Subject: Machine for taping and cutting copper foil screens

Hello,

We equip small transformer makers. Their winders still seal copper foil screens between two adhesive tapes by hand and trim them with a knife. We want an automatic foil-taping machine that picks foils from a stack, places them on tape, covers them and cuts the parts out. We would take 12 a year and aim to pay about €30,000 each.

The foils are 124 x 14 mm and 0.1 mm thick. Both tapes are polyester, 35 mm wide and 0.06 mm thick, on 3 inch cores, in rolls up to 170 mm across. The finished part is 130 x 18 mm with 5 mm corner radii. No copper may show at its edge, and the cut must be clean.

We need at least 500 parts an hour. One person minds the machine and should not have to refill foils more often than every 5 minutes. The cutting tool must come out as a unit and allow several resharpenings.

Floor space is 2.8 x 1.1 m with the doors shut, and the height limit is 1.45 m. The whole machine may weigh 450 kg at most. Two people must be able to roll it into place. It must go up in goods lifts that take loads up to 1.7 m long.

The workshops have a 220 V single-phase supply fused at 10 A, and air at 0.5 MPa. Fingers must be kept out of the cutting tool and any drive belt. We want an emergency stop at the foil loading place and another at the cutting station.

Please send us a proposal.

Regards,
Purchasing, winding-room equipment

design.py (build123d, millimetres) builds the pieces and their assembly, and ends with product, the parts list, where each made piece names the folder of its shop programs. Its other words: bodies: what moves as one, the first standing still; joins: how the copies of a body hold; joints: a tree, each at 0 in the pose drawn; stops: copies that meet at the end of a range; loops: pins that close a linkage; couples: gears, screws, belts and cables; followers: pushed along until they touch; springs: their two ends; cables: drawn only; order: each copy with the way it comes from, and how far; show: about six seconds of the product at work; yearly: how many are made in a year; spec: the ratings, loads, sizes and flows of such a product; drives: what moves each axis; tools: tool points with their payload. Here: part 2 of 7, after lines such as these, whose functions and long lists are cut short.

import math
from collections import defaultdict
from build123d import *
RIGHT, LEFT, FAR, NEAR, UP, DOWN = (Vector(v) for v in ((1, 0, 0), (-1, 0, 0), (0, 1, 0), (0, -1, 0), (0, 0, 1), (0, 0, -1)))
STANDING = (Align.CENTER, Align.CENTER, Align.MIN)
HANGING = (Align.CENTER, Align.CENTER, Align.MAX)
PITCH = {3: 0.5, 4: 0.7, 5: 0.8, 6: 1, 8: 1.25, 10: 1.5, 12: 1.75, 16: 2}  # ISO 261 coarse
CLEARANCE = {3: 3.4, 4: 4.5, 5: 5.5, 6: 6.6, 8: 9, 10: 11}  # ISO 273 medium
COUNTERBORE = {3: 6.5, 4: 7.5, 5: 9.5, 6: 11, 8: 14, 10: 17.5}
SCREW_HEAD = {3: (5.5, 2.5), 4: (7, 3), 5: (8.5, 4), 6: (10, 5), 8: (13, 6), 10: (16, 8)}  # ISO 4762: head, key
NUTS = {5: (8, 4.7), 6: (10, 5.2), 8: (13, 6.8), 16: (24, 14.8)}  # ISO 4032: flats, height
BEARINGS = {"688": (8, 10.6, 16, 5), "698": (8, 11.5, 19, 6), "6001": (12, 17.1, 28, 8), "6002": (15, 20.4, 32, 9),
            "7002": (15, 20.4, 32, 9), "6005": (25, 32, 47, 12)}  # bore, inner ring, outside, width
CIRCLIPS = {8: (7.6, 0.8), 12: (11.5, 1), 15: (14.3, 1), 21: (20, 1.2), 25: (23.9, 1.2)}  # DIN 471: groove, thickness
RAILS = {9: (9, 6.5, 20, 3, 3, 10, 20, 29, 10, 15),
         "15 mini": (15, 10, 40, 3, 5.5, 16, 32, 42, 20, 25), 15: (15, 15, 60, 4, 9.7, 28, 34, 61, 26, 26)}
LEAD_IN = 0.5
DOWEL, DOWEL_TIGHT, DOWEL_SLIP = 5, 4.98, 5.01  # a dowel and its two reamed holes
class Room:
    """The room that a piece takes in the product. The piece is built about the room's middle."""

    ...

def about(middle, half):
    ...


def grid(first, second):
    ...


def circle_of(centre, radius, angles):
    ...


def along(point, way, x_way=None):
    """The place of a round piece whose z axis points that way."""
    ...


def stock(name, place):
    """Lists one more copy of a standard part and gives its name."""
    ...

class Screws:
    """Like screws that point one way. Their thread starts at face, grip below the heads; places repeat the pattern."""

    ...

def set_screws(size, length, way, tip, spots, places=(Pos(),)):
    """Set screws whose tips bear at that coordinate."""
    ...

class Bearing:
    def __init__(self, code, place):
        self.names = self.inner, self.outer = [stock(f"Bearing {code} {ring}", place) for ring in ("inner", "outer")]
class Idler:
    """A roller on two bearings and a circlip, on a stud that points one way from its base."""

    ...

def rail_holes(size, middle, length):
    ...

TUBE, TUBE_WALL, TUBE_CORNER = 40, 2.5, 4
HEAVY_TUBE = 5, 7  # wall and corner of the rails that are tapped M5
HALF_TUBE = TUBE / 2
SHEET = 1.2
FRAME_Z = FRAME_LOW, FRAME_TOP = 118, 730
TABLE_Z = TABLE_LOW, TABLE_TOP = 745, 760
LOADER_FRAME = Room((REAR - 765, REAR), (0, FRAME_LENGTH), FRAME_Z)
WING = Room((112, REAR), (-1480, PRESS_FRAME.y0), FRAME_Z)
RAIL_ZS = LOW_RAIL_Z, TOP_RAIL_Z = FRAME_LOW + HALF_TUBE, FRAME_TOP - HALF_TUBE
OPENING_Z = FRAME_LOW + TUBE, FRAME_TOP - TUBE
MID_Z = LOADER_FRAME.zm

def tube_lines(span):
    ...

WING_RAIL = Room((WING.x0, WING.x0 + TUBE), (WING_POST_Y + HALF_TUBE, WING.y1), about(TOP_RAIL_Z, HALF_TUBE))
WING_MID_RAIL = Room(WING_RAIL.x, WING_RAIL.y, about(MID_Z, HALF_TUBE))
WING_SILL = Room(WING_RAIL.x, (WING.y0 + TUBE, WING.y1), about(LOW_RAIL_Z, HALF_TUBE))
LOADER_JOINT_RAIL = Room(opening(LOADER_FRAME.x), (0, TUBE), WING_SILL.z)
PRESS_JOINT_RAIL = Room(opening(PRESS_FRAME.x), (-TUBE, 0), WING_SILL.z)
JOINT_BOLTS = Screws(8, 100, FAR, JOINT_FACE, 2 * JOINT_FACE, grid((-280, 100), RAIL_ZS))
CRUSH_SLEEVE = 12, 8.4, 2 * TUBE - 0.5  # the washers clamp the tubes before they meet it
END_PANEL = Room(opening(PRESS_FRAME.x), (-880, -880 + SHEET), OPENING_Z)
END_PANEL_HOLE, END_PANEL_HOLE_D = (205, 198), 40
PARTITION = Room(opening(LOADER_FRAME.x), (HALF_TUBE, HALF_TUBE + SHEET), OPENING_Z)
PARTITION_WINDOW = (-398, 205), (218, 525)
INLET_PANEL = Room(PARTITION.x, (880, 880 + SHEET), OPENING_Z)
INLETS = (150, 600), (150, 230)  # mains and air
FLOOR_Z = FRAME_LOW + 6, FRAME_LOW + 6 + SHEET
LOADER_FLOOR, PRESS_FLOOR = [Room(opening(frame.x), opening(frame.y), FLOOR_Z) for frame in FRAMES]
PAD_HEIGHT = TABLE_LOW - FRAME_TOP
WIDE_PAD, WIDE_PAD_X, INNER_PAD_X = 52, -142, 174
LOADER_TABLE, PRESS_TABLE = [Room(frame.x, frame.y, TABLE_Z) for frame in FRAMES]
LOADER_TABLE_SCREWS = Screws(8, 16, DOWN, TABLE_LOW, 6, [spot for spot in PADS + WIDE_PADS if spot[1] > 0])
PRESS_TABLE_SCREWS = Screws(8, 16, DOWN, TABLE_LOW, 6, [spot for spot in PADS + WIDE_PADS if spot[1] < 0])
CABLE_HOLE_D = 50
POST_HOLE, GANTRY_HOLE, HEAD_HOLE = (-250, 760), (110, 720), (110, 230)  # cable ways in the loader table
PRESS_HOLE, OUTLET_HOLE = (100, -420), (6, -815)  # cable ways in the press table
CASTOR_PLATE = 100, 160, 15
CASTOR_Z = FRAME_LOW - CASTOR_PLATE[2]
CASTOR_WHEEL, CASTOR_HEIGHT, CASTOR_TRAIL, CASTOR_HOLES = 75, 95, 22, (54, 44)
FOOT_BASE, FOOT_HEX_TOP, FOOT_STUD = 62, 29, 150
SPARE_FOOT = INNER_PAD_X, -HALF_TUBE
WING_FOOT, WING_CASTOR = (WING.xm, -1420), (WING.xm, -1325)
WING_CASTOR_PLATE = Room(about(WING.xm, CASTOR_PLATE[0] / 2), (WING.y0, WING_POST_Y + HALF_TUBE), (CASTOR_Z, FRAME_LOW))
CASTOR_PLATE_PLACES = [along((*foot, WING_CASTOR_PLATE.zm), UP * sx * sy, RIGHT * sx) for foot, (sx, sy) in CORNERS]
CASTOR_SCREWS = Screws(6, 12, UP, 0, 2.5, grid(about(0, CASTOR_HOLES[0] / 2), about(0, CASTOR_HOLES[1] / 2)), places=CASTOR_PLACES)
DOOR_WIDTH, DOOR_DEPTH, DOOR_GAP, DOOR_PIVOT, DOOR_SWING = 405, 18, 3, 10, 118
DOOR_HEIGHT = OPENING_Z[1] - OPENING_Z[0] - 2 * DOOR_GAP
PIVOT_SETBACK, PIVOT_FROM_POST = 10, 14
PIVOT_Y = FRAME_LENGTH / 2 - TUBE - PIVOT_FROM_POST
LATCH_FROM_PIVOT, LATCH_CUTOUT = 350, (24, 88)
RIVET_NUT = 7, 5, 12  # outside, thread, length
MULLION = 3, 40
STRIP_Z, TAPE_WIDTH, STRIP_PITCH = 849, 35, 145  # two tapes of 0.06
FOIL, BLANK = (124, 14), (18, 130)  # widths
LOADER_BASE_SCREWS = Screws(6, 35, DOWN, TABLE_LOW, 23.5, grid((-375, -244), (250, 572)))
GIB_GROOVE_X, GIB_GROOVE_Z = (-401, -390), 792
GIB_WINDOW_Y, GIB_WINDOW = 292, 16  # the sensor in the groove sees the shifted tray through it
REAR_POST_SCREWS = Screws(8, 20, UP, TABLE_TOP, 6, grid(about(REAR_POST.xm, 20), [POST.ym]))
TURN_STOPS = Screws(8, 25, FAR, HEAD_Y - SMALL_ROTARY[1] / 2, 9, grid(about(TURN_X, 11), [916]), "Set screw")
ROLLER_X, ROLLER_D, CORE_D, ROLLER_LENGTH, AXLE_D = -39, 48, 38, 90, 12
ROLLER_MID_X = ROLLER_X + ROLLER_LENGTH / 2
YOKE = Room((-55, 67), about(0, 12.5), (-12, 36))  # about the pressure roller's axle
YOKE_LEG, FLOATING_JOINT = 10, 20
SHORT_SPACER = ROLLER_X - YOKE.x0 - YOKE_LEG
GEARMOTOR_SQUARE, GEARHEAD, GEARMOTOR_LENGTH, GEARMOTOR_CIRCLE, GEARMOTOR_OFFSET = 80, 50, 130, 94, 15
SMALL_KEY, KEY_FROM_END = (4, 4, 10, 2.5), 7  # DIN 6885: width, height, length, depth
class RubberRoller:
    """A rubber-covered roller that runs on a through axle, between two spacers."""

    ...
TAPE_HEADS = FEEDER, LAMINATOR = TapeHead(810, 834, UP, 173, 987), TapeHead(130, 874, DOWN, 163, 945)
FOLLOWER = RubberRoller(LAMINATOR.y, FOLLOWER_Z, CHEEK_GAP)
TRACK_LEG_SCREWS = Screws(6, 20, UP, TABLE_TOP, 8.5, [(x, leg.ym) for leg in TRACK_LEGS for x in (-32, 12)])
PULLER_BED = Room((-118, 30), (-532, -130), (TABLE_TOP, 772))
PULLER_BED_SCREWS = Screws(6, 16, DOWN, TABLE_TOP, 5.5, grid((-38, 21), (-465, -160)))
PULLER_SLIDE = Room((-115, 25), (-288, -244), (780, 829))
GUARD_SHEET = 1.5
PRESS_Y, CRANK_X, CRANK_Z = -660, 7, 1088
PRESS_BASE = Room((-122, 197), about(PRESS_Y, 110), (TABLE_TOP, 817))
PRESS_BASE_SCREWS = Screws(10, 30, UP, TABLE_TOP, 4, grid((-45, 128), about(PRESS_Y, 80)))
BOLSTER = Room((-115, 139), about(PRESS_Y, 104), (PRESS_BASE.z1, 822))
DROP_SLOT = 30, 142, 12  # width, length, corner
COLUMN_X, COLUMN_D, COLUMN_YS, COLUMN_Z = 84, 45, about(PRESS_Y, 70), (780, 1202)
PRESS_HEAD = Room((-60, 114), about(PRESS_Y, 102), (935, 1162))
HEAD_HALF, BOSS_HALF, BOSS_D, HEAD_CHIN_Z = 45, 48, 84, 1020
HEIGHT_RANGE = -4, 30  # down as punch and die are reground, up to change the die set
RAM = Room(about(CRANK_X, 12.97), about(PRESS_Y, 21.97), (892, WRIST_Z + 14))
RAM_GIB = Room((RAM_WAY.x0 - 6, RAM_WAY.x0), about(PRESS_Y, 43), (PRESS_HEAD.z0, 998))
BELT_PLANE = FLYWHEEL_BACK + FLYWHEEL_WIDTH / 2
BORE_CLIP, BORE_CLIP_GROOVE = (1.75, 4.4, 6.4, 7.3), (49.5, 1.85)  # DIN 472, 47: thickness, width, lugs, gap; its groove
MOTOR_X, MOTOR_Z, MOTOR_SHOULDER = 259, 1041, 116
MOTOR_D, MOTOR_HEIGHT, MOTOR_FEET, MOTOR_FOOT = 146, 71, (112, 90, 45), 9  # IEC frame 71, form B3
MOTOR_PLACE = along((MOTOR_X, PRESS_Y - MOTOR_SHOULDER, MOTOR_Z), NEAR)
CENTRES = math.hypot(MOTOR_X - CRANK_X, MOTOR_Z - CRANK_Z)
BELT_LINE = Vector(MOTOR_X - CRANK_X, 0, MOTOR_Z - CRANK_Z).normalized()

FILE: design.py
BELT_FRAME = along((CRANK_X, PRESS_Y, CRANK_Z), NEAR, BELT_LINE)
PULLEY_PLACE = MOTOR_PLACE * Pos(0, 0, BELT_PLANE - MOTOR_SHOULDER)
PULLEY_SCREW = set_screws(4, 6, RIGHT, -7, [(0, 12)], [PULLEY_PLACE])
MOTOR_BRACKET = Room((PRESS_HEAD.x1, 164), about(PRESS_Y, 25), (990, 1120))
MOTOR_BRACKET_SCREWS = Screws(8, 40, LEFT, PRESS_HEAD.x1, 25, grid([PRESS_Y], (1038, 1072)))
MOTOR_PLATE = Room((176, MOTOR_X - MOTOR_HEIGHT), (PRESS_Y - 100, PRESS_Y + 33), (955, 1115))
FIXING_ROD, FIXING_ROD_ZS = (20, 50), (1009, 1101)  # the motor slides in 12 to slacken the belt
FIXING_ROD_SCREWS = Screws(8, 20, LEFT, MOTOR_PLATE.x0, 3.5, grid([PRESS_Y], FIXING_ROD_ZS))
LEVER_X, LEVER_ANGLE, LEVER_LENGTH = 150, 25, 88
FIXING_SET_SCREW = set_screws(8, 12, NEAR, PRESS_Y + FIXING_ROD[0] / 2, [(LEVER_X, FIXING_ROD_ZS[0])])
MOTOR_FOOT_Y = PRESS_Y - MOTOR_SHOULDER + MOTOR_FEET[2]
MOTOR_SCREWS = Screws(6, 25, RIGHT, MOTOR_PLATE.x1 + MOTOR_FOOT, 14.5, grid((MOTOR_FOOT_Y, MOTOR_FOOT_Y + MOTOR_FEET[1]), about(MOTOR_Z, MOTOR_FEET[0] / 2)))
MOTOR_NUTS = [stock("Nut M6", along((MOTOR_PLATE.x1 + MOTOR_FOOT, y, z), RIGHT)) for y, z in MOTOR_SCREWS.spots]

GUARD_RADII, GUARD_BACK, GUARD_FACE, GUARD_RIM, GUARD_WALL = (130, 58), (102, 110), 155, 5.5, 4
GUARD_OPENING, GUARD_SPLIT, GUARD_PLATE_END = 175, 3, 152
GUARD_WINDOW = 27, (186, 32), 9  # radius at the pulley, far corners and their radius
GUARD_LUGS = (91, 97), (97.8, 109.2), (110, 116)
GUARD_SLOPE = math.asin((GUARD_RADII[0] - GUARD_RADII[1]) / CENTRES)
GUARD_BOSS_R = GUARD_RADII[0] - GUARD_RIM - 0.5
GUARD_BOSS_X = GUARD_PLATE_END - 7
GUARD_BOSSES = circle_of((0, 0), GUARD_BOSS_R, (80, 110, 180, 250, 280))
GUARD_BOSSES += grid([GUARD_BOSS_X], about(0, (GUARD_BOSS_R - GUARD_BOSS_X * math.sin(GUARD_SLOPE)) / math.cos(GUARD_SLOPE)))
GUARD_PLACE = BELT_FRAME * Pos(0, 0, GUARD_FACE)
GUARD_PLATE_PLACE = BELT_FRAME * Pos(0, 0, GUARD_BACK[0])
GUARD_SCREWS = Screws(4, 16, UP, GUARD_BACK[1], GUARD_BACK[1] - GUARD_BACK[0], GUARD_BOSSES, places=[BELT_FRAME])
GUARD_PLATE_SCREWS = Screws(5, 12, FAR, PRESS_HEAD.y0, 2.8, ((64, 1030), (104, 1055), (104, 995)))
PANE, BACK_PANE = 2, ((142, 72), (160, 86), (272, 55))  # clear panes shut the guard's window and its back
BACK_PANE_PLACE = GUARD_PLATE_PLACE * Pos(0, 0, -PANE)
BACK_PANE_SCREWS = Screws(4, 10, FAR, MOTOR_PLATE.y0, PANE, grid([MOTOR_PLATE.xm], (1000, 1105)), "Button screw")  # the pane slides with the motor
LUG_SCREWS = [Screws(3, 25, way, -way.Y * GUARD_LUGS[0][1], 19, [(0, 4.5)], places=[GUARD_PLACE]) for way in (NEAR, FAR)]
GUARD_DISC = 2, 104, 89.5  # shuts the cover's opening: thickness, radius, and from the middle to the flats that clear the lugs
GUARD_DISC_SCREWS = Screws(3, 6, DOWN, 0, GUARD_DISC[0], circle_of((0, 0), 96, (30, 150, 210, 330)), "Button screw", [GUARD_PLACE])

# ---------------------------------------------------------------- die set
DIE_SHOE = Room((-127, 53), about(PRESS_Y, 125), (BOLSTER.z1, 837))
DIE_SHOE_SCREWS = Screws(8, 25, DOWN, PRESS_BASE.z1, 11.5, grid([-80], about(PRESS_Y, 50)) + grid([39], about(PRESS_Y, 88)))
SHOE_SCREW_ACCESS = 15  # through the holder, so that the die set is unbolted as one unit
DIE_HOLDER = Room((-125, 50), DIE_SHOE.y, (DIE_SHOE.z1, STRIP_Z))
DIE_HOLDER_SCREWS = Screws(6, 16, DOWN, DIE_SHOE.z1, 5.5, grid((-100, 38), about(PRESS_Y, 50)))
DIE = Room((-22, 22), about(PRESS_Y, 94), DIE_HOLDER.z)
DIE_CORNER, BLANK_CORNER, DIE_CLEARANCE = 7, 5, 0.015  # an eighth of the two tapes; ground after hardening, not wire-cut
DIE_LAND, DIE_RELIEF, PUNCH_SHEAR = 3, 1.5, 0.7
DIE_FIXING_YS = about(PRESS_Y, 84)  # beyond the ends of the stripper
DIE_SCREWS = Screws(5, 16, DOWN, DIE.z0, 6.5, grid([0], DIE_FIXING_YS))
DIE_DOWELS, DIE_DOWEL_LENGTH = list(zip(about(0, 13), DIE_FIXING_YS)), 20
PILLARS, PILLAR = grid([-34], about(PRESS_Y, 55)), (16, 105)
PILLAR_BUSH = 28, 37  # runs without play on a preloaded ball cage, which is drawn as one with it
PUNCH = Room(about(0, BLANK[0] / 2 - DIE_CLEARANCE), about(PRESS_Y, BLANK[1] / 2 - DIE_CLEARANCE), (STRIP_Z - 1, 872))
BACKING_PLATE = Room((-14, 14), about(PRESS_Y, 67), (PUNCH.z1, 876))
PUNCH_HOLDER = Room((-52, 38), about(PRESS_Y, 74), (BACKING_PLATE.z1, RAM.z0))
PUNCH_SCREWS = Screws(6, 25, DOWN, PUNCH.z1, 13.5, grid([0], about(PRESS_Y, 42)))
PUNCH_DOWELS, PUNCH_DOWEL_LENGTH = grid([0], about(PRESS_Y, 56)), 30
SHANK = 16, 28
SHANK_SCREW = Screws(8, 20, UP, RAM.z0, 7, [(CRANK_X, PRESS_Y)])
SHANK_SET_SCREW = set_screws(8, 12, FAR, PRESS_Y - SHANK[0] / 2, [(CRANK_X, RAM.z0 + 14)])
STRIPPER = Room((-36, 36), about(PRESS_Y, 76), (STRIP_Z, STRIP_Z + 10))
STRIPPER_NOTCH = -19, 39  # clears the pillar bushes
STRIPPER_BOLTS, STRIPPER_TRAVEL = grid((-27, 27), about(PRESS_Y, 28)), 2
STRIPPER_BOLT = 6, 30, 5, 9.5  # ISO 7379: shoulder and its length, thread and its length
STRIPPER_SPRING = 12, 1.4, 23, 4  # outside, wire, free length, coils: the four press with 130 to 200 N
STRIP_GUIDES = [Room(about(x, 7), about(y, 14), (STRIP_Z, STRIP_Z + 7)) for x, y in grid((-25, 25), about(PRESS_Y, 109))]
STRIP_GUIDE_SCREWS = Screws(4, 10, DOWN, STRIP_Z, 2.8, [(guide.xm, y) for guide in STRIP_GUIDES for y in about(guide.ym, 7)])
DIE_STOP = Room((DIE_SHOE.x0 - 10, DIE_SHOE.x0), about(PRESS_Y, 25), (DIE_SHOE.z0, STRIP_Z))
DIE_STOP_SCREWS = Screws(5, 12, RIGHT, DIE_SHOE.x0, 4.5, grid(about(PRESS_Y, 14), [DIE_SHOE.zm]))
GAP_PLATE = Room((DIE_SHOE.x1, COLUMN_X - COLUMN_D / 2 - 1.5), about(PRESS_Y, 85), (DIE_SHOE.z0, STRIP_Z))  # keeps fingers out between die holder and columns
GAP_PLATE_SCREWS = Screws(4, 10, LEFT, DIE_SHOE.x1, 3, grid(about(PRESS_Y, 65), [DIE_SHOE.zm]))
NOZZLE_BRACKET = Room((DIE_HOLDER.x0, -80), about(PRESS_Y - 20, 7.5), (STRIP_Z, 890))
NOZZLE_OUTLINE = [(-125, STRIP_Z), (-106, STRIP_Z), (-106, 873), (-91, 873), (-80, 890), (-110, 890), (-113, 887), (-113, 870), (-125, 870)]
NOZZLE_SCREW = Screws(5, 16, UP, STRIP_Z, 6.5, [(-116, NOZZLE_BRACKET.ym)])
SETTING_BLOCK = Room((-105, -56), about(PRESS_Y - 100, 10), (STRIP_Z, 880))
SETTING_STEP = -91, 862
SETTING_BOLT = Screws(10, 40, DOWN, STRIP_Z, SETTING_BLOCK.dz, [(-73, SETTING_BLOCK.ym)], "Bolt")
STRIP_SENSORS = WEB_SENSOR, FOIL_SENSOR = [(6, y, DIE_SHOE.z0) for y in about(PRESS_Y, 118)]
# A clear hood on the head and a plate between the columns shut the tool; the strip passes under the hood in a 5 mm gap
TOOL_GUARD, TOOL_GUARD_SHEET = Room((-58, 60), about(PRESS_Y, 88), (STRIP_Z + 5, PRESS_HEAD.z0)), 3
FRONT_TAB, SIDE_TAB_X, TAB_TOP, TAB_SCREW_Z = 50, (10, 46), 957, 948
TOOL_GUARD_SCREWS = [Screws(4, 8, RIGHT, RAM_GIB.x0, TOOL_GUARD_SHEET, grid(about(PRESS_Y, 15), [TAB_SCREW_Z]), "Button screw"),
                     Screws(4, 10, NEAR, PRESS_Y + HEAD_HALF, TOOL_GUARD_SHEET, [(sum(SIDE_TAB_X) / 2, TAB_SCREW_Z)], "Button screw")]
REAR_GUARD = Room((COLUMN_X, COLUMN_X + 22), about(PRESS_Y, HEAD_HALF), (BOLSTER.z1, PRESS_HEAD.z0 + HEIGHT_RANGE[0] - 1))
REAR_GUARD_SCREWS = Screws(4, 6, DOWN, BOLSTER.z1, GUARD_SHEET, grid([COLUMN_X + 13], about(PRESS_Y, 30)), "Button screw")
COUNTER_MOUNT = Room((-103, -74), about(PRESS_Y, 20), (TABLE_LOW - 12, TABLE_LOW))
COUNTER_MOUNT_SCREWS = Screws(5, 16, UP, TABLE_LOW, 6.5, grid([-92], about(PRESS_Y, 12)))
COUNTER = Room((COUNTER_MOUNT.x1, -34), about(PRESS_Y, 10), (TABLE_LOW - 14, TABLE_LOW - 0.5))
COUNTER_SCREW = Screws(4, 12, LEFT, COUNTER.x0, 4, [(PRESS_Y, COUNTER_MOUNT.zm)])
CHUTE_X, CHUTE_FLANGE, CHUTE_WIDTH, CHUTE_LENGTH, CHUTE_ANGLE = 25, 30, 150, 330, 65
CHUTE_SCREWS = Screws(5, 12, UP, TABLE_LOW, SHEET, grid([CHUTE_X + 18], about(PRESS_Y, 45)))
BIN = Room((-290, 10), about(PRESS_Y, 100), (FLOOR_Z[1], FLOOR_Z[1] + 220))

# ---------------------------------------------------------------- outlet stand
OUTLET_Y, OUTLET_Z, NIP_ROLLER = -842, 880, (35, 36)
OUTLET_POST = Room((YOKE.x0, YOKE.x0 + YOKE_LEG), (-860, -795), (TABLE_TOP, 892))
OUTLET_SIDES = Pos(), Pos(YOKE.dx - YOKE_LEG, 0, 0)
OUTLET_POST_SCREWS = Screws(5, 20, UP, TABLE_TOP, 9.5, grid([OUTLET_POST.xm], (-845, -808)), places=OUTLET_SIDES)
OUTLET_ROLLER = RubberRoller(OUTLET_Y, OUTLET_Z, SHORT_SPACER)
OUTLET_AXLE_SCREWS = set_screws(4, 6, DOWN, OUTLET_Z + AXLE_D / 2, [(OUTLET_POST.xm, OUTLET_Y)], OUTLET_SIDES)
NIP_ARM = Room((OUTLET_POST.x1, OUTLET_POST.x1 + 10), (-856, -797), (852, 935))
NIP_ARM_CORNER = -815, 909
NIP_ARM_SCREWS = Screws(4, 12, RIGHT, NIP_ARM.x0, 4, grid([-806], (860, 878)))
OUTLET_NIP = Idler((NIP_ARM.x1, OUTLET_Y, OUTLET_Z + (ROLLER_D + NIP_ROLLER[0]) / 2 + 0.3), (18, 18), NIP_ROLLER[1], "698", RIGHT)
OUTLET_NIP_SCREW = Screws(5, 12, RIGHT, NIP_ARM.x1, 4.5, [OUTLET_NIP.base[1:]])
HOSE_SADDLE = Room((-74, -34), (OUTLET_POST.y1, OUTLET_POST.y1 + 6), (TABLE_TOP, 791))
SADDLE_X, SADDLE_RADII = -53, (15, 21)
HOSE_SADDLE_SCREW = Screws(4, 12, NEAR, OUTLET_POST.y1, HOSE_SADDLE.dy, [(OUTLET_POST.xm, 784)])

RUBBER_ROLLERS = [FEEDER.roller, LAMINATOR.roller, FOLLOWER, OUTLET_ROLLER]

# ---------------------------------------------------------------- dancer and winder
MOUNT_X = WING.x0 - 10, WING.x0
ROLLER_PLATE = Room(MOUNT_X, (-1185, -1025), (626, FRAME_TOP))
ROLLER_PLATE_SCREWS = Screws(5, 10, RIGHT, WING.x0, 4.5, grid((-1172, -1112), [TOP_RAIL_Z + 4]))
GUIDE_ROLLER, GUIDE_RING, GUIDE_RING_XS = (70, 103), (80, 7), (40, 1)  # in use the rings are slid to either side of the web
GUIDE_ROLLERS = [Idler((MOUNT_X[0], y, z), (20, 29), GUIDE_ROLLER[1], "6001") for y, z in ((-1060, 711), (-1145, 663))]
GUIDE_STUD_SCREWS = Screws(6, 16, LEFT, MOUNT_X[0], 3.5, [roller.base[1:] for roller in GUIDE_ROLLERS])
GUIDE_RING_PLACES = [along((x, *roller.base[1:]), LEFT) for roller in GUIDE_ROLLERS for x in GUIDE_RING_XS]
GUIDE_RING_SCREWS = set_screws(3, 4, LEFT, GUIDE_ROLLER[0] / 2, [(0, 0)], GUIDE_RING_PLACES)
WINDER_PLATE = Room(MOUNT_X, (-1195, -962), (261, WING_MID_RAIL.z1))
WINDER_PLATE_SCREWS = Screws(5, 10, RIGHT, WING.x0, 4.5, grid((-1180, -1115, -1050), [MID_Z]))
IDLER_PLATE = Room(MOUNT_X, (-1255, -1205), (384, WING_MID_RAIL.z1))
IDLER_PLATE_SCREWS = Screws(5, 10, RIGHT, WING.x0, 4.5, grid(about(IDLER_PLATE.ym, 15), [MID_Z + 4]))
LOW_IDLER = Idler((MOUNT_X[0], IDLER_PLATE.ym, 398), OUTLET_NIP.collar, NIP_ROLLER[1], "698")
LOW_IDLER_SCREW = Screws(5, 12, LEFT, MOUNT_X[0], 4.5, [LOW_IDLER.base[1:]])
DANCER = Room((38, 72), about(-960, 55), (455, 475))
DANCER_RODS, SENSOR_ROD, ROD_D = grid([DANCER.xm], about(DANCER.ym, 38)), (97, -925), 12
BALL_BUSH, DANCER_COLLAR, DANCER_COLLAR_Z = (21, 30), (35, 17), 496
BALL_BUSH_GROOVES = 23  # over both; a circlip on each face of the slider takes the blow at the stops
BALL_BUSH_CLIPS = [stock("Circlip 21", along((*rod, DANCER.zm), way) * Pos(0, 0, BALL_BUSH_GROOVES / 2 - CIRCLIPS[21][1])) for way in (UP, DOWN) for rod in DANCER_RODS]
DANCER_ROLLER = 70, 77, 2  # barrel, flanges and their width
DANCER_IDLER = Idler((DANCER.x0, DANCER.ym, DANCER.zm), (16, 15), 45, "698")
DANCER_STUD_SCREW = Screws(5, 35, LEFT, DANCER.x0, 27.5, [DANCER_IDLER.base[1:]])
DANCER_COLLAR_PLACES = [Pos(*rod, DANCER_COLLAR_Z) for rod in DANCER_RODS]
DANCER_COLLAR_SCREWS = set_screws(5, 10, RIGHT, -ROD_D / 2, [(0, DANCER_COLLAR[1] / 2)], DANCER_COLLAR_PLACES)
ROD_FOOT = Room((46, 108), (-1025, -912), (330, 342))
ROD_HEAD = Room((ROD_FOOT.x0, 154), (-1021, ROD_FOOT.y1), (FRAME_TOP, FRAME_TOP + 10))
ROD_FOOT_SCREWS = Screws(5, 20, LEFT, MOUNT_X[0], 10, grid((-1015, -975), [ROD_FOOT.zm]))
ROD_HEAD_SCREWS = Screws(5, 10, DOWN, FRAME_TOP, 4.5, grid([WING_RAIL.xm], (-1005, -930)))
ROD_LOW_SCREWS = Screws(6, 16, UP, ROD_FOOT.z1, 5.5, [*DANCER_RODS, SENSOR_ROD])
ROD_TOP_SCREWS = Screws(6, 16, DOWN, ROD_HEAD.z0, 3.5, ROD_LOW_SCREWS.spots)
DANCER_RANGE = ROD_FOOT.z1 - DANCER.zm + BALL_BUSH[1] / 2, DANCER_COLLAR_Z - DANCER.zm - BALL_BUSH[1] / 2
SENSOR_CLAMPS = [Room((74, 110), (-958, -913), (z, z + 8)) for z in (565, 405)]
SENSOR_CLAMP_SCREWS = set_screws(4, 6, NEAR, SENSOR_ROD[1] + ROD_D / 2, [(SENSOR_ROD[0], clamp.zm) for clamp in SENSOR_CLAMPS])
# Reflective sensors: the upper sees the pinch post and stops the winder, the lower sees the slider and starts it; one at the magazine, one at the puller's home
SENSORS = [along((87, -950, clamp.z0), DOWN) for clamp in SENSOR_CLAMPS]
SENSORS += [along((sum(GIB_GROOVE_X) / 2, GIB_WINDOW_Y, GIB_GROOVE_Z), UP, FAR), along((-34, PULLER_SLIDE.ym, PULLER_BED.z1), UP, FAR)]
SENSOR = 26, 10, 9
SENSOR_SCREWS = Screws(3, 10, DOWN, 0, 5.5, grid((-7, 7), [0]), places=SENSORS)
PINCH_Y, PINCH_RAIL_Z, PINCH_RAIL_LENGTH, PINCH_BLOCK_Z, PINCH_LIFT = DANCER.ym, 539, 70, 538, 5
PINCH_POST = Room((51, 61), about(PINCH_Y, 18), (DANCER.z1, 575))
PINCH_POST_SCREWS = Screws(4, 25, UP, DANCER.z1, 15.5, grid([PINCH_POST.xm], about(PINCH_Y, 11)))
PINCH_RAIL_SCREWS = Screws(3, 8, RIGHT, PINCH_POST.x0, RAILS[9][4], grid([PINCH_Y], rail_holes(9, PINCH_RAIL_Z, PINCH_RAIL_LENGTH)))
PINCH_SLIDE = Room((31, PINCH_POST.x0 - RAILS[9][5]), about(PINCH_Y, 13), (503, 553))
PINCH_SLIDE_SCREWS = Screws(3, 8, RIGHT, PINCH_SLIDE.x1, 5, grid(about(PINCH_Y, 7.5), about(PINCH_BLOCK_Z, 5)))
PINCH_TAB = Room((30, PINCH_POST.x1), PINCH_POST.y, (PINCH_POST.z1, PINCH_POST.z1 + 5))
PINCH_TAB_SCREWS = Screws(4, 12, DOWN, PINCH_POST.z1, PINCH_TAB.dz, grid([PINCH_POST.xm], about(PINCH_Y, 11)))
PINCH_SPRING_SCREW = Screws(5, 45, DOWN, PINCH_SLIDE.z1, 39, [(PINCH_SLIDE.xm, PINCH_Y)])  # guides the spring; its head lifts the roller
PINCH_SPRING = 7, 0.8, 30, 12  # outside, wire, free length, coils: 12 N
PINCH_STOP_SCREW = Screws(4, 8, RIGHT, PINCH_POST.x0, 0, [(PINCH_Y + 8.2, PINCH_BLOCK_Z + PINCH_LIFT + (RAILS[9][7] + SCREW_HEAD[4][0]) / 2)])
PINCH_ROLLER_D = 24
PINCH_IDLER = Idler((PINCH_SLIDE.x0, PINCH_Y, 512), (12, 12), 38, "688")
PINCH_STUD_SCREW = Screws(4, 10, LEFT, PINCH_SLIDE.x0, 4, [PINCH_IDLER.base[1:]])
WINDER_Y, WINDER_Z, WINDER_MOTOR_X = -1125, 316, 180
SPINDLE_X, SPINDLE_D, SPINDLE_END_X, WINDER_COUPLING_X = (5, 96), 30, 146, 133
SPOOL_X, SPOOL_FLANGE, SPOOL_BARREL, SPOOL_HUB = -22, (90, 3), (40, 38), (46, 22)  # diameters and widths
SPOOL_SCREW_X, TUCK_HOLE_X, TUCK_HOLE = 35, -5, 9  # the web's end is tucked through the barrel
SPOOL_SCREW = set_screws(5, 10, NEAR, WINDER_Y + SPINDLE_D / 2, [(SPOOL_SCREW_X, WINDER_Z)])
SPINDLE_HOUSING = Room((WING.x0, WING.x0 + 19), about(WINDER_Y, 20), about(WINDER_Z, 27))
SPINDLE_HOUSING_SCREWS = Screws(4, 20, LEFT, WING.x0, 12, grid([WINDER_Y], about(WINDER_Z, 21)))
SPINDLE_BEARINGS = [Bearing("6001", along((WING.x0 + x, WINDER_Y, WINDER_Z), RIGHT)) for x in (BEARINGS["6001"][3], 0)]
SPINDLE_KEY = along((SPINDLE_END_X - KEY_FROM_END, WINDER_Y, WINDER_Z), RIGHT)
SPINDLE_CLIP = stock("Circlip 12", along((WING.x0 + 2 * BEARINGS["6001"][3], WINDER_Y, WINDER_Z), RIGHT))
WINDER_MOTOR = along((WINDER_MOTOR_X, WINDER_Y, WINDER_Z - GEARMOTOR_OFFSET), LEFT, UP)
GEARMOTORS = [FEEDER.motor, LAMINATOR.motor, WINDER_MOTOR]
STANDOFFS = circle_of((WINDER_Y, WINDER_Z - GEARMOTOR_OFFSET), GEARMOTOR_CIRCLE / 2, range(45, 360, 90))
STANDOFF_SCREWS = Screws(5, 12, RIGHT, WING.x0, 4.5, STANDOFFS)
WINDER_MOTOR_SCREWS = Screws(5, 60, LEFT, WINDER_MOTOR_X, GEARHEAD, STANDOFFS)

# ---------------------------------------------------------------- unloader
UNLOADER_Y, UNLOADER_RANGE = -1395, (0, 190)
UNLOADER_SHELF = Room((-50, WING_SILL.x1), about(UNLOADER_Y, 85), (WING_SILL.z1, WING_SILL.z1 + 10))
UNLOADER_SHELF_SCREWS = Screws(5, 10, DOWN, WING_SILL.z1, 4.5, grid([WING_SILL.xm + 6], (-1420, -1375, -1330)))
LARGE_ROTARY = 92, 170, 54, 92, 20  # size 70
UNLOADER_PLACE = Pos(0, UNLOADER_Y, UNLOADER_SHELF.z1)
UNLOADER_PORTS = [along((x, UNLOADER_SHELF.y1, 178), FAR, UP) for x in about(0, 20)]  # as on the turn actuator
UNLOADER_SCREWS = Screws(6, 16, UP, UNLOADER_SHELF.z1, 3.5, grid((-25, 25), about(UNLOADER_Y, 55)))
UNLOADER_STOPS = Screws(8, 20, FAR, UNLOADER_SHELF.y0, 9, grid((-14, 14), [213]), "Set screw")
STOP_NUTS = [stock("Nut M8", seat * Pos(0, 0, -stops.grip)) for stops in (TURN_STOPS, UNLOADER_STOPS) for seat in stops.seats]
UNLOADER_FLANGE = Room((-50, 50), about(UNLOADER_Y, 50), (242, 252))
UNLOADER_FLANGE_SCREWS = Screws(6, 16, DOWN, UNLOADER_FLANGE.z0, 3.5, circle_of((0, UNLOADER_Y), 33, range(45, 360, 90)))
ROD_SOCKET, UNLOADER_ROD_D, CROSSBAR_X, CROSSBAR_Z = (20, 16), 10, (-60, 103), 655
ROD_SOCKET_SCREW = set_screws(4, 5, NEAR, UNLOADER_Y + UNLOADER_ROD_D / 2, [(0, UNLOADER_FLANGE.z1 + 11)])
CROSSBAR_SEAT = 3
CROSSBAR_SCREW = Screws(3, 12, DOWN, CROSSBAR_Z - CROSSBAR_SEAT, 5, [(0, UNLOADER_Y)])

# ---------------------------------------------------------------- controls
PANEL = Room((LOADER_FLOOR.x1 - 4, LOADER_FLOOR.x1), (110, 790), about(MID_Z, 262))
PANEL_SCREWS = Screws(8, 12, RIGHT, PANEL.x1, PANEL.dx, grid((130, 770), tube_lines(OPENING_Z)))


def on_panel(y, z):
    """On the panel's face: x along the panel, y up, z out to the front."""
    return along((PANEL.x0, y, z), LEFT, NEAR)


EARTH_STUD = 770, 600
FRAME_EARTHS = [(-120, y, OPENING_Z[1]) for y in (HALF_TUBE + 10, -HALF_TUBE)]
TABLE_EARTHS = [(-180, y, TABLE_LOW) for y in (90, -90)]
DIN_RAIL_Z, DIN_RAIL_LENGTH = 600, 620  # EN 60715, 35 x 7.5
DIN_RAIL_SCREWS = Screws(4, 6, RIGHT, PANEL.x0, 1, grid((150, PANEL.ym, 750), [DIN_RAIL_Z]), "Button screw")
# Place along the rail; width, height, depth
RAIL_UNITS = {"Press starter": (730, (45, 80, 85)), "Breakers": (665, (72, 85, 70)), "Contactor": (600, (45, 80, 85)), "Safety relay": (560, (23, 100, 110)),
              "Power supply": (515, (40, 125, 113)), "PLC": (395, (170, 90, 85)), "Terminals": (235, (130, 50, 45))}
# Places on the panel; width, height, depth
PANEL_UNITS = {"Transfer drive": ([(720, 432)], (40, 150, 135)), "Puller drive": ([(650, 432)], (45, 150, 170)),
               "Speed controller": (grid((560, 480, 400), [420]), (60, 100, 110)), "Valve manifold": ([(420, 240)], (200, 100, 60)),
               "Air service unit": ([(690, 250)], (130, 150, 70))}
UNIT_EAR = 14
UNIT_SCREWS = {name: Screws(4, 8, DOWN, 0, 3, grid([0], about(0, (size[1] + UNIT_EAR) / 2)), places=[on_panel(*spot) for spot in spots])
               for name, (spots, size) in PANEL_UNITS.items()}
BOARD, BOARD_STANDOFF, BOARD_PLACE = (70, 50, 1.6), 10, on_panel(260, 420)
BOARD_SOCKET_SPOTS = grid((-18, -6, 6, 18), [-17])  # 24 V, trip, clutch, brake
BOARD_SCREWS = Screws(3, 6, DOWN, BOARD_STANDOFF, BOARD[2], grid((-30, 30), (-20, 20)), "Button screw", [BOARD_PLACE])
CONSOLE = Room((-429, -345), (715, 895), (TABLE_TOP, 985))
CONSOLE_SCREWS = Screws(6, 16, UP, TABLE_TOP, 8.5, grid([CONSOLE.xm], (735, 835)))
CONSOLE_HOLE = CONSOLE.xm, 785
SCREEN, SCREEN_Z, SCREEN_RIM = (128, 102, 32), 870, 8
SCREEN_SCREWS = Screws(3, 8, RIGHT, CONSOLE.x0, 4, grid(about(CONSOLE.ym, 60), about(SCREEN_Z, 47)), "Button screw")
STOP_STATION = Room(about(PRESS_TABLE.x0 + 54, 34), about(-440, 34), (TABLE_TOP, TABLE_TOP + 53))  # at the table's front edge; its lead comes up from below
STOP_STATION_SCREWS = Screws(4, 12, DOWN, TABLE_TOP, 3, list(zip(about(STOP_STATION.xm, 20), about(STOP_STATION.ym, 27))))
ISOLATOR_X, ISOLATOR_Z, ISOLATOR_BODY, ISOLATOR_PLATE = 70, 640, (42, 42, 55), (64, 64, 5)
ISOLATOR_PLACE = along((ISOLATOR_X, INLET_PANEL.y0, ISOLATOR_Z), FAR)
ISOLATOR_SCREWS = Screws(4, 12, DOWN, 0, ISOLATOR_PLATE[2] + SHEET, grid((-24, 24), (-24, 24)), places=[ISOLATOR_PLACE])


# ================================================================ features
def bore(point, way, d, depth, lead_in=0):
    with Locations(along(point, way)):
        Cylinder(d / 2, depth, align=STANDING, mode=Mode.SUBTRACT)
        if lead_in:
            Cone(d / 2 + lead_in, d / 2, lead_in, align=STANDING, mode=Mode.SUBTRACT)


def boss(point, way, d, height):
    with Locations(along(point, way)):
        Cylinder(d / 2, height, align=STANDING)


def hexagon(point, way, flats, height, mode=Mode.ADD):
    with BuildSketch(along(point, way)) as sketch:
        RegularPolygon(flats / 2, 6, major_radius=False)
    extrude(sketch.sketch, height, mode=mode)


def tapped(point, way, size, depth):
    """A blind thread, with its tap drill two pitches deeper."""
    bore(point, way, size, depth)
    bore(point, way, round(size - PITCH[size], 1), depth + 2 * PITCH[size])


def notch(room, x=None, y=None, z=None):
    """Cuts a step or slot out of a piece; a span that is left out runs right through."""
    gap = Room(x or room.x, y or room.y, z or room.z)
    with Locations(room.at(gap.xm, gap.ym, gap.zm)):
        Box(*gap.size, mode=Mode.SUBTRACT)


def window(plane, centre, width, length, corner, depth):
    with BuildSketch(plane) as sketch:
        with Locations(centre):
            RectangleRounded(width, length, corner)
    extrude(sketch.sketch, depth, mode=Mode.SUBTRACT)


def outline(plane, points, rounded=(), radius=0):
    """A polygon; the corners whose numbers are listed get the radius."""
    with BuildSketch(plane) as sketch:
        with BuildLine():
            Polyline(*points, close=True)
        make_face()
        if rounded:
            fillet([sketch.vertices().sort_by_distance(points[k])[0] for k in rounded], radius)
    return sketch.sketch


def turned(outside, inside=(), start=0, edge=LEAD_IN):
    """The half section of a round piece, from steps (diameter, length) outside and inside, with its ends chamfered."""
    def side(steps, sign):
        points, z = [], start
        for d, length in steps:
            points += [(d / 2, z), (d / 2, z + length)]
            z += length
        (r0, z0), (r1, z1) = points[0], points[-1]
        return [(r0 - sign * edge, z0), (r0, z0 + edge), *points[1:-1], (r1, z1 - edge), (r1 - sign * edge, z1)] if edge else points
    skin = side(outside, 1)
    return outline(Plane.XZ, skin + (side(inside, -1)[::-1] if inside else [(0, skin[-1][1]), (0, start)]))


def metal_along(part, point, way):
    """How far the metal runs on from a point."""
    return min(far for hit, _ in part.find_intersection_points(Axis(point, way)) if (far := (hit - point).dot(way)) > 0.6)


def screw_lines(screws, place):
    """Seat and way of each screw, as the piece at that place sees them."""
    return [(seat.origin, -seat.z_dir) for seat in (Plane(place.inverse() * seat) for seat in screws.seats)]


def holes(piece, place, clear=(), tap=()):
    """Clearance holes (counterbored where the head lies sunk) and threads for those screws that meet the piece."""
    blank = piece.part
    for screws in clear:
        for seat, way in screw_lines(screws, place):
            if any(-0.1 < (hit - seat).dot(way) < screws.grip + 0.1 for hit, _ in blank.find_intersection_points(Axis(seat, way))):
                bore(seat, way, CLEARANCE[screws.size], screws.grip)
                if blank.solid().is_inside(seat - way * 0.5):
                    bore(seat, -way, COUNTERBORE[screws.size], metal_along(blank, seat, -way))
    for screws in tap:
        pitch = PITCH[screws.size]
        for seat, way in screw_lines(screws, place):
            mouth = seat + way * screws.grip
            if blank.solid().is_inside(mouth + way * 0.5):
                depth, wall = math.ceil(screws.length - screws.grip + 1.6 * pitch), metal_along(blank, mouth, way)
                if depth + 2 * pitch + 0.3 * screws.size + 1 < wall:
                    tapped(mouth, way, screws.size, depth)
                else:
                    bore(mouth, way, screws.size, wall)


def plate(room, clear=(), tap=(), corner=0):
    """A plain plate with its screw holes, and its four corners cut off if asked."""
    with BuildPart() as piece:
        Box(*room.size)
        if corner:
            chamfer(piece.edges().group_by(SortBy.LENGTH)[0], corner)
        holes(piece, room.place, clear, tap)
    return piece.part


def sleeve(outside, inside, length, edge=0.3):
    with BuildPart() as piece:
        revolve(turned([(outside, length)], [(inside, length)] if inside else (), edge=edge), Axis.Z)
    return piece.part


def make_spring(spring, fitted):
    outside, wire = spring[:2]
    return sleeve(outside, outside - 2 * wire, fitted, edge=0)


def bent(plane, points, thickness):
    """The section of a bent sheet, from the corners of its middle line; the inside radius is one thickness."""
    with BuildSketch(plane) as sketch:
        with BuildLine():
            FilletPolyline(*points, radius=1.5 * thickness)
        trace(line_width=thickness)
    return sketch.sketch


# ================================================================ frames
def make_tube(length, plane=Plane.XY, width=TUBE, wall=TUBE_WALL, corner=TUBE_CORNER):
    with BuildPart() as tube:
        with BuildSketch(plane):
            RectangleRounded(width, width, corner)
            RectangleRounded(width - 2 * wall, width - 2 * wall, corner - wall, mode=Mode.SUBTRACT)
        extrude(amount=length / 2, both=True)
    return tube.part


def make_frame_post():
    return make_tube(LOADER_FRAME.dz)


def make_door_rail():
    with BuildPart() as rail:
        add(make_tube(LOADER_FLOOR.dy, Plane.XZ))
        for y in about(0, PIVOT_Y):
            bore((PIVOT_SETBACK - HALF_TUBE, y, HALF_TUBE), DOWN, RIVET_NUT[0], TUBE_WALL)
    return rail.part


def make_loader_cross_rail():
    return make_tube(LOADER_FLOOR.dx, Plane.YZ)


def make_press_cross_rail():
    return make_tube(PRESS_FLOOR.dx, Plane.YZ)


def sleeve_holes(room):
    for x, z in JOINT_BOLTS.spots[::2]:
        bore(room.at(x, room.y0, z), FAR, CRUSH_SLEEVE[0] + 0.3, TUBE)


def make_loader_joint_rail():
    with BuildPart() as rail:
        add(make_loader_cross_rail())
        sleeve_holes(LOADER_JOINT_RAIL)
    return rail.part


def make_press_joint_rail():
    with BuildPart() as rail:
        add(make_press_cross_rail())
        sleeve_holes(PRESS_JOINT_RAIL)
        bore(PRESS_JOINT_RAIL.at(*SPARE_FOOT, FRAME_LOW), UP, 18, TUBE)  # passes a foot's stud
    return rail.part


def make_wing_post():
    return make_tube(FRAME_TOP - OPENING_Z[0])


def make_wing_rail(room=WING_RAIL, tap=()):
    with BuildPart() as rail:
        add(make_tube(room.dy, Plane.XZ, TUBE, *(HEAVY_TUBE if tap else ())))
        holes(rail, room.place, tap=tap)
    return rail.part


def make_wing_top_rail():
    return make_wing_rail(WING_RAIL, [ROLLER_PLATE_SCREWS, ROD_HEAD_SCREWS])


def make_wing_middle_rail():
    return make_wing_rail(WING_MID_RAIL, [WINDER_PLATE_SCREWS, IDLER_PLATE_SCREWS])


def make_wing_front_sill():
    return make_wing_rail(WING_SILL, [UNLOADER_SHELF_SCREWS])


def make_wing_rear_sill():
    return make_wing_rail(WING_SILL)


def make_wing_tie():
    return make_tube(WING.dx - 2 * TUBE, Plane.YZ)


def make_wing_end_rail():
    return make_tube(WING.dx, Plane.YZ)


def make_tube_plug():
    with BuildPart() as plug:
        with BuildSketch():
            RectangleRounded(TUBE - 2 * TUBE_WALL, TUBE - 2 * TUBE_WALL, TUBE_CORNER)
        extrude(amount=-12)
        with BuildSketch():
            RectangleRounded(TUBE, TUBE, TUBE_CORNER)
        extrude(amount=1.5)
    return plug.part


def make_pad(width=TUBE):
    with BuildPart() as pad:
        Box(width, TUBE, PAD_HEIGHT, align=STANDING)
        Hole(4)  # M8
    return pad.part


def make_wide_pad():
    return make_pad(WIDE_PAD)


def make_castor_plate():
    with BuildPart() as piece:
        with Locations((-HALF_TUBE, -HALF_TUBE, 0)):
            Box(*CASTOR_PLATE, align=(Align.MIN, Align.MIN, Align.CENTER))
        holes(piece, CASTOR_PLATE_PLACES[0], tap=[CASTOR_SCREWS])
        Hole(8)  # M16
    return piece.part


def make_wing_castor_plate():
    with BuildPart() as piece:
        add(plate(WING_CASTOR_PLATE, tap=[CASTOR_SCREWS]))
        bore(WING_CASTOR_PLATE.at(*WING_FOOT, CASTOR_Z), UP, 16, WING_CASTOR_PLATE.dz)
    return piece.part

def make_castor_fork():
    axle = (-CASTOR_TRAIL, CASTOR_WHEEL / 2 - CASTOR_HEIGHT)
    with BuildPart() as fork:
        with BuildSketch():
            RectangleRounded(70, 60, 6)
            with GridLocations(*CASTOR_HOLES, 2, 2):
                Circle(3.3, mode=Mode.SUBTRACT)
        extrude(amount=-CASTOR_SCREWS.grip)
        Cylinder(26, 12, align=HANGING)  # swivel race
        with BuildSketch(Plane.XZ):
            with Locations(axle):
                Circle(11)
            with Locations((0, -13)):
                Rectangle(60, 6)
            make_hull()
        extrude(amount=16.5, both=True)
        with Locations((0, 0, -15)):
            Box(100, 28, CASTOR_HEIGHT, align=HANGING, mode=Mode.SUBTRACT)
        boss((axle[0], -23, axle[1]), FAR, 8, 44)
        for way in (NEAR, FAR):  # the axle bolt's nut and head
            hexagon((axle[0], 16.5 * way.Y, axle[1]), way, NUTS[8][0], 5)
    return fork.part


def make_castor_wheel():
    with BuildPart() as wheel:
        Cylinder(CASTOR_WHEEL / 2, 25)
        fillet(wheel.edges().filter_by(GeomType.CIRCLE), 4)
        for way in (UP, DOWN):
            bore(way * 8, way, 40, 5)
        Cylinder(9, 27.6)
        Hole(4.1)
    return wheel.part


def make_foot():
    with BuildPart() as foot:
        revolve(outline(Plane.XZ, [(0, 0), (FOOT_BASE / 2, 0), (FOOT_BASE / 2, 7), (18, 19), (0, 19)]), Axis.Z)
        hexagon((0, 0, FOOT_HEX_TOP), DOWN, 24, 10)
        boss((0, 0, FOOT_HEX_TOP), UP, 16, FOOT_STUD)
    return foot.part


def make_end_panel():
    with BuildPart() as panel:
        Box(*END_PANEL.size)
        bore(END_PANEL.at(END_PANEL_HOLE[0], END_PANEL.y0, END_PANEL_HOLE[1]), FAR, END_PANEL_HOLE_D, SHEET)
    return panel.part


def make_partition():
    gap = Room(PARTITION_WINDOW[0], PARTITION.y, PARTITION_WINDOW[1])
    with BuildPart() as panel:
        Box(*PARTITION.size)
        window(PARTITION.side, (gap.xm, gap.zm), gap.dx, gap.dz, 2, SHEET)
    return panel.part


def make_inlet_panel():
    with BuildPart() as panel:
        add(plate(INLET_PANEL, [ISOLATOR_SCREWS]))
        with BuildSketch(INLET_PANEL.side):
            with Locations((ISOLATOR_X, ISOLATOR_Z)):
                Circle(5.5)
            with Locations(*INLETS):
                Circle(10.2)  # M20 glands
            with Locations((INLET_PANEL.xm - 60, 240), (INLET_PANEL.xm - 60, 610)):
                with GridLocations(110, 14, 3, 4):
                    SlotOverall(90, 5)  # vents
        extrude(amount=SHEET, mode=Mode.SUBTRACT)
    return panel.part


def make_loader_floor():
    return plate(LOADER_FLOOR)


def make_press_floor():
    return plate(PRESS_FLOOR)


def make_mullion():
    with BuildPart() as strip:
        Box(*MULLION, END_PANEL.dz)
    return strip.part


def make_door():
    face, lip, relief = (SHEET - DOOR_DEPTH) / 2, DOOR_DEPTH / 2, 2 * SHEET
    left, right, top = SHEET / 2 - DOOR_PIVOT, DOOR_WIDTH - DOOR_PIVOT - SHEET / 2, (DOOR_HEIGHT - SHEET) / 2
    with BuildPart() as door:
        extrude(bent(Plane.XZ, [(left, lip), (left, face), (right, face), (right, lip)], SHEET), DOOR_HEIGHT / 2 - relief, both=True)
        extrude(bent(Plane.YZ.offset((left + right) / 2), [(-top, lip), (-top, face), (top, face), (top, lip)], SHEET), DOOR_WIDTH / 2 - relief, both=True)
        window(Plane.XY.offset(-lip), (LATCH_FROM_PIVOT, 0), *LATCH_CUTOUT, 2, SHEET)
        bore((0, -DOOR_HEIGHT / 2, 0), FAR, 6.3, DOOR_HEIGHT)
    return door.part


def make_latch(handle_out=False):
    face = -DOOR_DEPTH / 2
    with BuildPart() as latch:
        with BuildSketch(Plane.XY.offset(face)):
            RectangleRounded(LATCH_CUTOUT[1] + 10, LATCH_CUTOUT[0] + 6, 3)
        extrude(amount=-3)
        with BuildSketch(Plane.XY.offset(face)):
            RectangleRounded(LATCH_CUTOUT[1], LATCH_CUTOUT[0], 2)
        extrude(amount=DOOR_DEPTH + MULLION[0])
        window(Plane.XY.offset(face - 3), (10, 0), 50, 18, 2, 2)
        bore((-31, 0, face - 3), UP, 16, 0.5)  # lock barrel and keyhole
        window(Plane.XY.offset(face - 3), (-31, 0), 8, 2, 0.5, 2.5)
        for side in (-1, 1):  # spring arms with barbs, behind the door's sheet
            end = side * LATCH_CUTOUT[1] / 2
            extrude(outline(Plane.XZ, [(end, face + SHEET), (end + side * 0.6, face + SHEET), (end, face + 6)]), 6, both=True)
            with Locations((end - side * 2.7, 0, face)):
                Box(2.4, LATCH_CUTOUT[0], DOOR_DEPTH, align=STANDING, mode=Mode.SUBTRACT)
        if handle_out:
            extrude(outline(Plane.XZ, [(-2, face), (22, face - 26), (25, face - 24), (3, face)]), 8, both=True)
            extrude(outline(Plane.XZ, [(22, face - 26), (30, face - 16), (34, face), (32, face), (28, face - 15), (21, face - 24)]), 3, both=True)
        bore((0, 0, 0), UP, 10.1, DOOR_DEPTH)
    return latch.part


def make_latch_cam():
    with BuildPart() as cam:
        with BuildSketch(Plane.XY.offset(DOOR_DEPTH / 2 + MULLION[0] + 0.1)):
            with Locations((15, 0)):
                SlotOverall(48, 18)
        extrude(amount=3)
        boss((0, 0, 0.1), UP, 10, DOOR_DEPTH)
    return cam.part


def make_loader_table():
    with BuildPart() as table:
        Box(*LOADER_TABLE.size)
        holes(table, LOADER_TABLE.place, tap=[LAMINATOR.cylinder_screws],
              clear=[LOADER_TABLE_SCREWS, LOADER_BASE_SCREWS, REAR_POST_SCREWS, TRACK_LEG_SCREWS, CONSOLE_SCREWS,
                     *[screws for head in TAPE_HEADS for screws in (head.cheek_screws, head.motor_plate_screws)]])
        with BuildSketch(LOADER_TABLE.plan):
            with Locations(POST_HOLE, GANTRY_HOLE, HEAD_HOLE, CONSOLE_HOLE):
                Circle(CABLE_HOLE_D / 2)
            with Locations((ROLLER_MID_X, LAMINATOR.y)):
                Circle(11.5)  # passes the floating joint
        extrude(amount=LOADER_TABLE.dz, mode=Mode.SUBTRACT)
        tapped(LOADER_TABLE.at(*TABLE_EARTHS[0]), UP, 5, 8)
        for dowel in FEEDER.dowels + LAMINATOR.dowels:
            bore(LOADER_TABLE.at(dowel.position.X, dowel.position.Y, TABLE_LOW), UP, DOWEL_TIGHT, LOADER_TABLE.dz)
    return table.part


def make_press_table():
    with BuildPart() as table:
        Box(*PRESS_TABLE.size)
        holes(table, PRESS_TABLE.place, [PRESS_TABLE_SCREWS, PRESS_BASE_SCREWS, OUTLET_POST_SCREWS],
              [PULLER_BED_SCREWS, COUNTER_MOUNT_SCREWS, CHUTE_SCREWS, STOP_STATION_SCREWS])
        window(PRESS_TABLE.plan, (0, PRESS_Y), *DROP_SLOT, PRESS_TABLE.dz)
        for x, y in (PRESS_HOLE, OUTLET_HOLE):
            bore(PRESS_TABLE.at(x, y, TABLE_LOW), UP, CABLE_HOLE_D, PRESS_TABLE.dz)
        bore(PRESS_TABLE.at(STOP_STATION.xm, STOP_STATION.ym, TABLE_LOW), UP, 12, PRESS_TABLE.dz, LEAD_IN)  # the stop station's lead
        tapped(PRESS_TABLE.at(*TABLE_EARTHS[1]), UP, 5, 8)
    return table.part


# ================================================================ standard parts and bought units
def make_screw(name):
    kind, _, code = name.rpartition(" M")
    size, length = map(int, code.split("x"))
    head, key = SCREW_HEAD[size]
    with BuildPart() as screw:
        Cylinder(size / 2, length, align=HANGING)
        chamfer(screw.edges().sort_by(Axis.Z)[0], min(0.12 * size, 0.6))
        if kind == "Screw":
            Cylinder(head / 2, size, align=STANDING)
            hexagon((0, 0, size), DOWN, key, 0.55 * size, Mode.SUBTRACT)
        elif kind == "Button screw":
            revolve(outline(Plane.XZ, [(r * size, z * size) for r, z in ((0, 0), (0.95, 0), (0.95, 0.08), (0.86, 0.22), (0.4, 0.55), (0, 0.55))]), Axis.Z)
            hexagon((0, 0, 0.55 * size), DOWN, 0.62 * size, 0.35 * size, Mode.SUBTRACT)
        elif kind == "Bolt":
            hexagon((0, 0, 0), UP, head, 0.64 * size)
        else:
            hexagon((0, 0, 0), DOWN, size / 2, 0.45 * size, Mode.SUBTRACT)
    return screw.part


def make_shoulder_screw(d, length, size, thread):  # ISO 7379
    with BuildPart() as screw:
        revolve(turned([(size, thread), (d, length), (d + 4, 4.5)], start=-thread), Axis.Z)
        hexagon((0, 0, length + 4.5), DOWN, d / 2, 2.5, Mode.SUBTRACT)
    return screw.part


def make_nut(size, flats, height, nose=None):
    with BuildPart() as nut:
        hexagon((0, 0, nose[1] if nose else 0), UP, flats, height)
        if nose:
            boss((0, 0, 0), UP, *nose)
        Hole(size / 2)
    return nut.part


def make_inner_ring(code):
    d, ring, _, width = BEARINGS[code]
    return sleeve(ring, d, width)


def make_outer_ring(code):
    _, ring, outside, width = BEARINGS[code]
    return sleeve(outside, ring + 0.1, width)


def make_circlip(shaft):
    groove, thickness = CIRCLIPS[shaft]
    with BuildPart() as clip:
        with BuildSketch():
            Circle(0.62 * shaft)
            with Locations((0, -0.6 * shaft)):
                RectangleRounded(0.6 * shaft, 0.25 * shaft, 0.6)
            Circle(groove / 2, mode=Mode.SUBTRACT)
            Rectangle(0.12 * shaft, shaft, align=(Align.CENTER, Align.MAX), mode=Mode.SUBTRACT)
        extrude(amount=thickness)
    return clip.part


def make_bore_circlip():
    (thickness, width, lug, gap), r = BORE_CLIP, BORE_CLIP_GROOVE[0] / 2
    with BuildPart() as clip:
        with BuildSketch():
            Circle(r)
            Circle(r - width, mode=Mode.SUBTRACT)
            with PolarLocations(r - width, 2, -107, 34, endpoint=True):
                Circle(lug - width)
                Circle(1.25, mode=Mode.SUBTRACT)  # for the pliers
            Rectangle(gap, r, align=(Align.CENTER, Align.MAX), mode=Mode.SUBTRACT)
        extrude(amount=thickness)
    return clip.part


def make_ball_bush():
    (d, length), (groove, width) = BALL_BUSH, clip_groove(BALL_BUSH[0])
    end = [(d, (length - BALL_BUSH_GROOVES) / 2), (groove, width)]
    with BuildPart() as bush:
        revolve(turned([*end, (d, BALL_BUSH_GROOVES - 2 * width), *end[::-1]], [(ROD_D + 0.03, length)], edge=0.3), Axis.Z)
    return bush.part
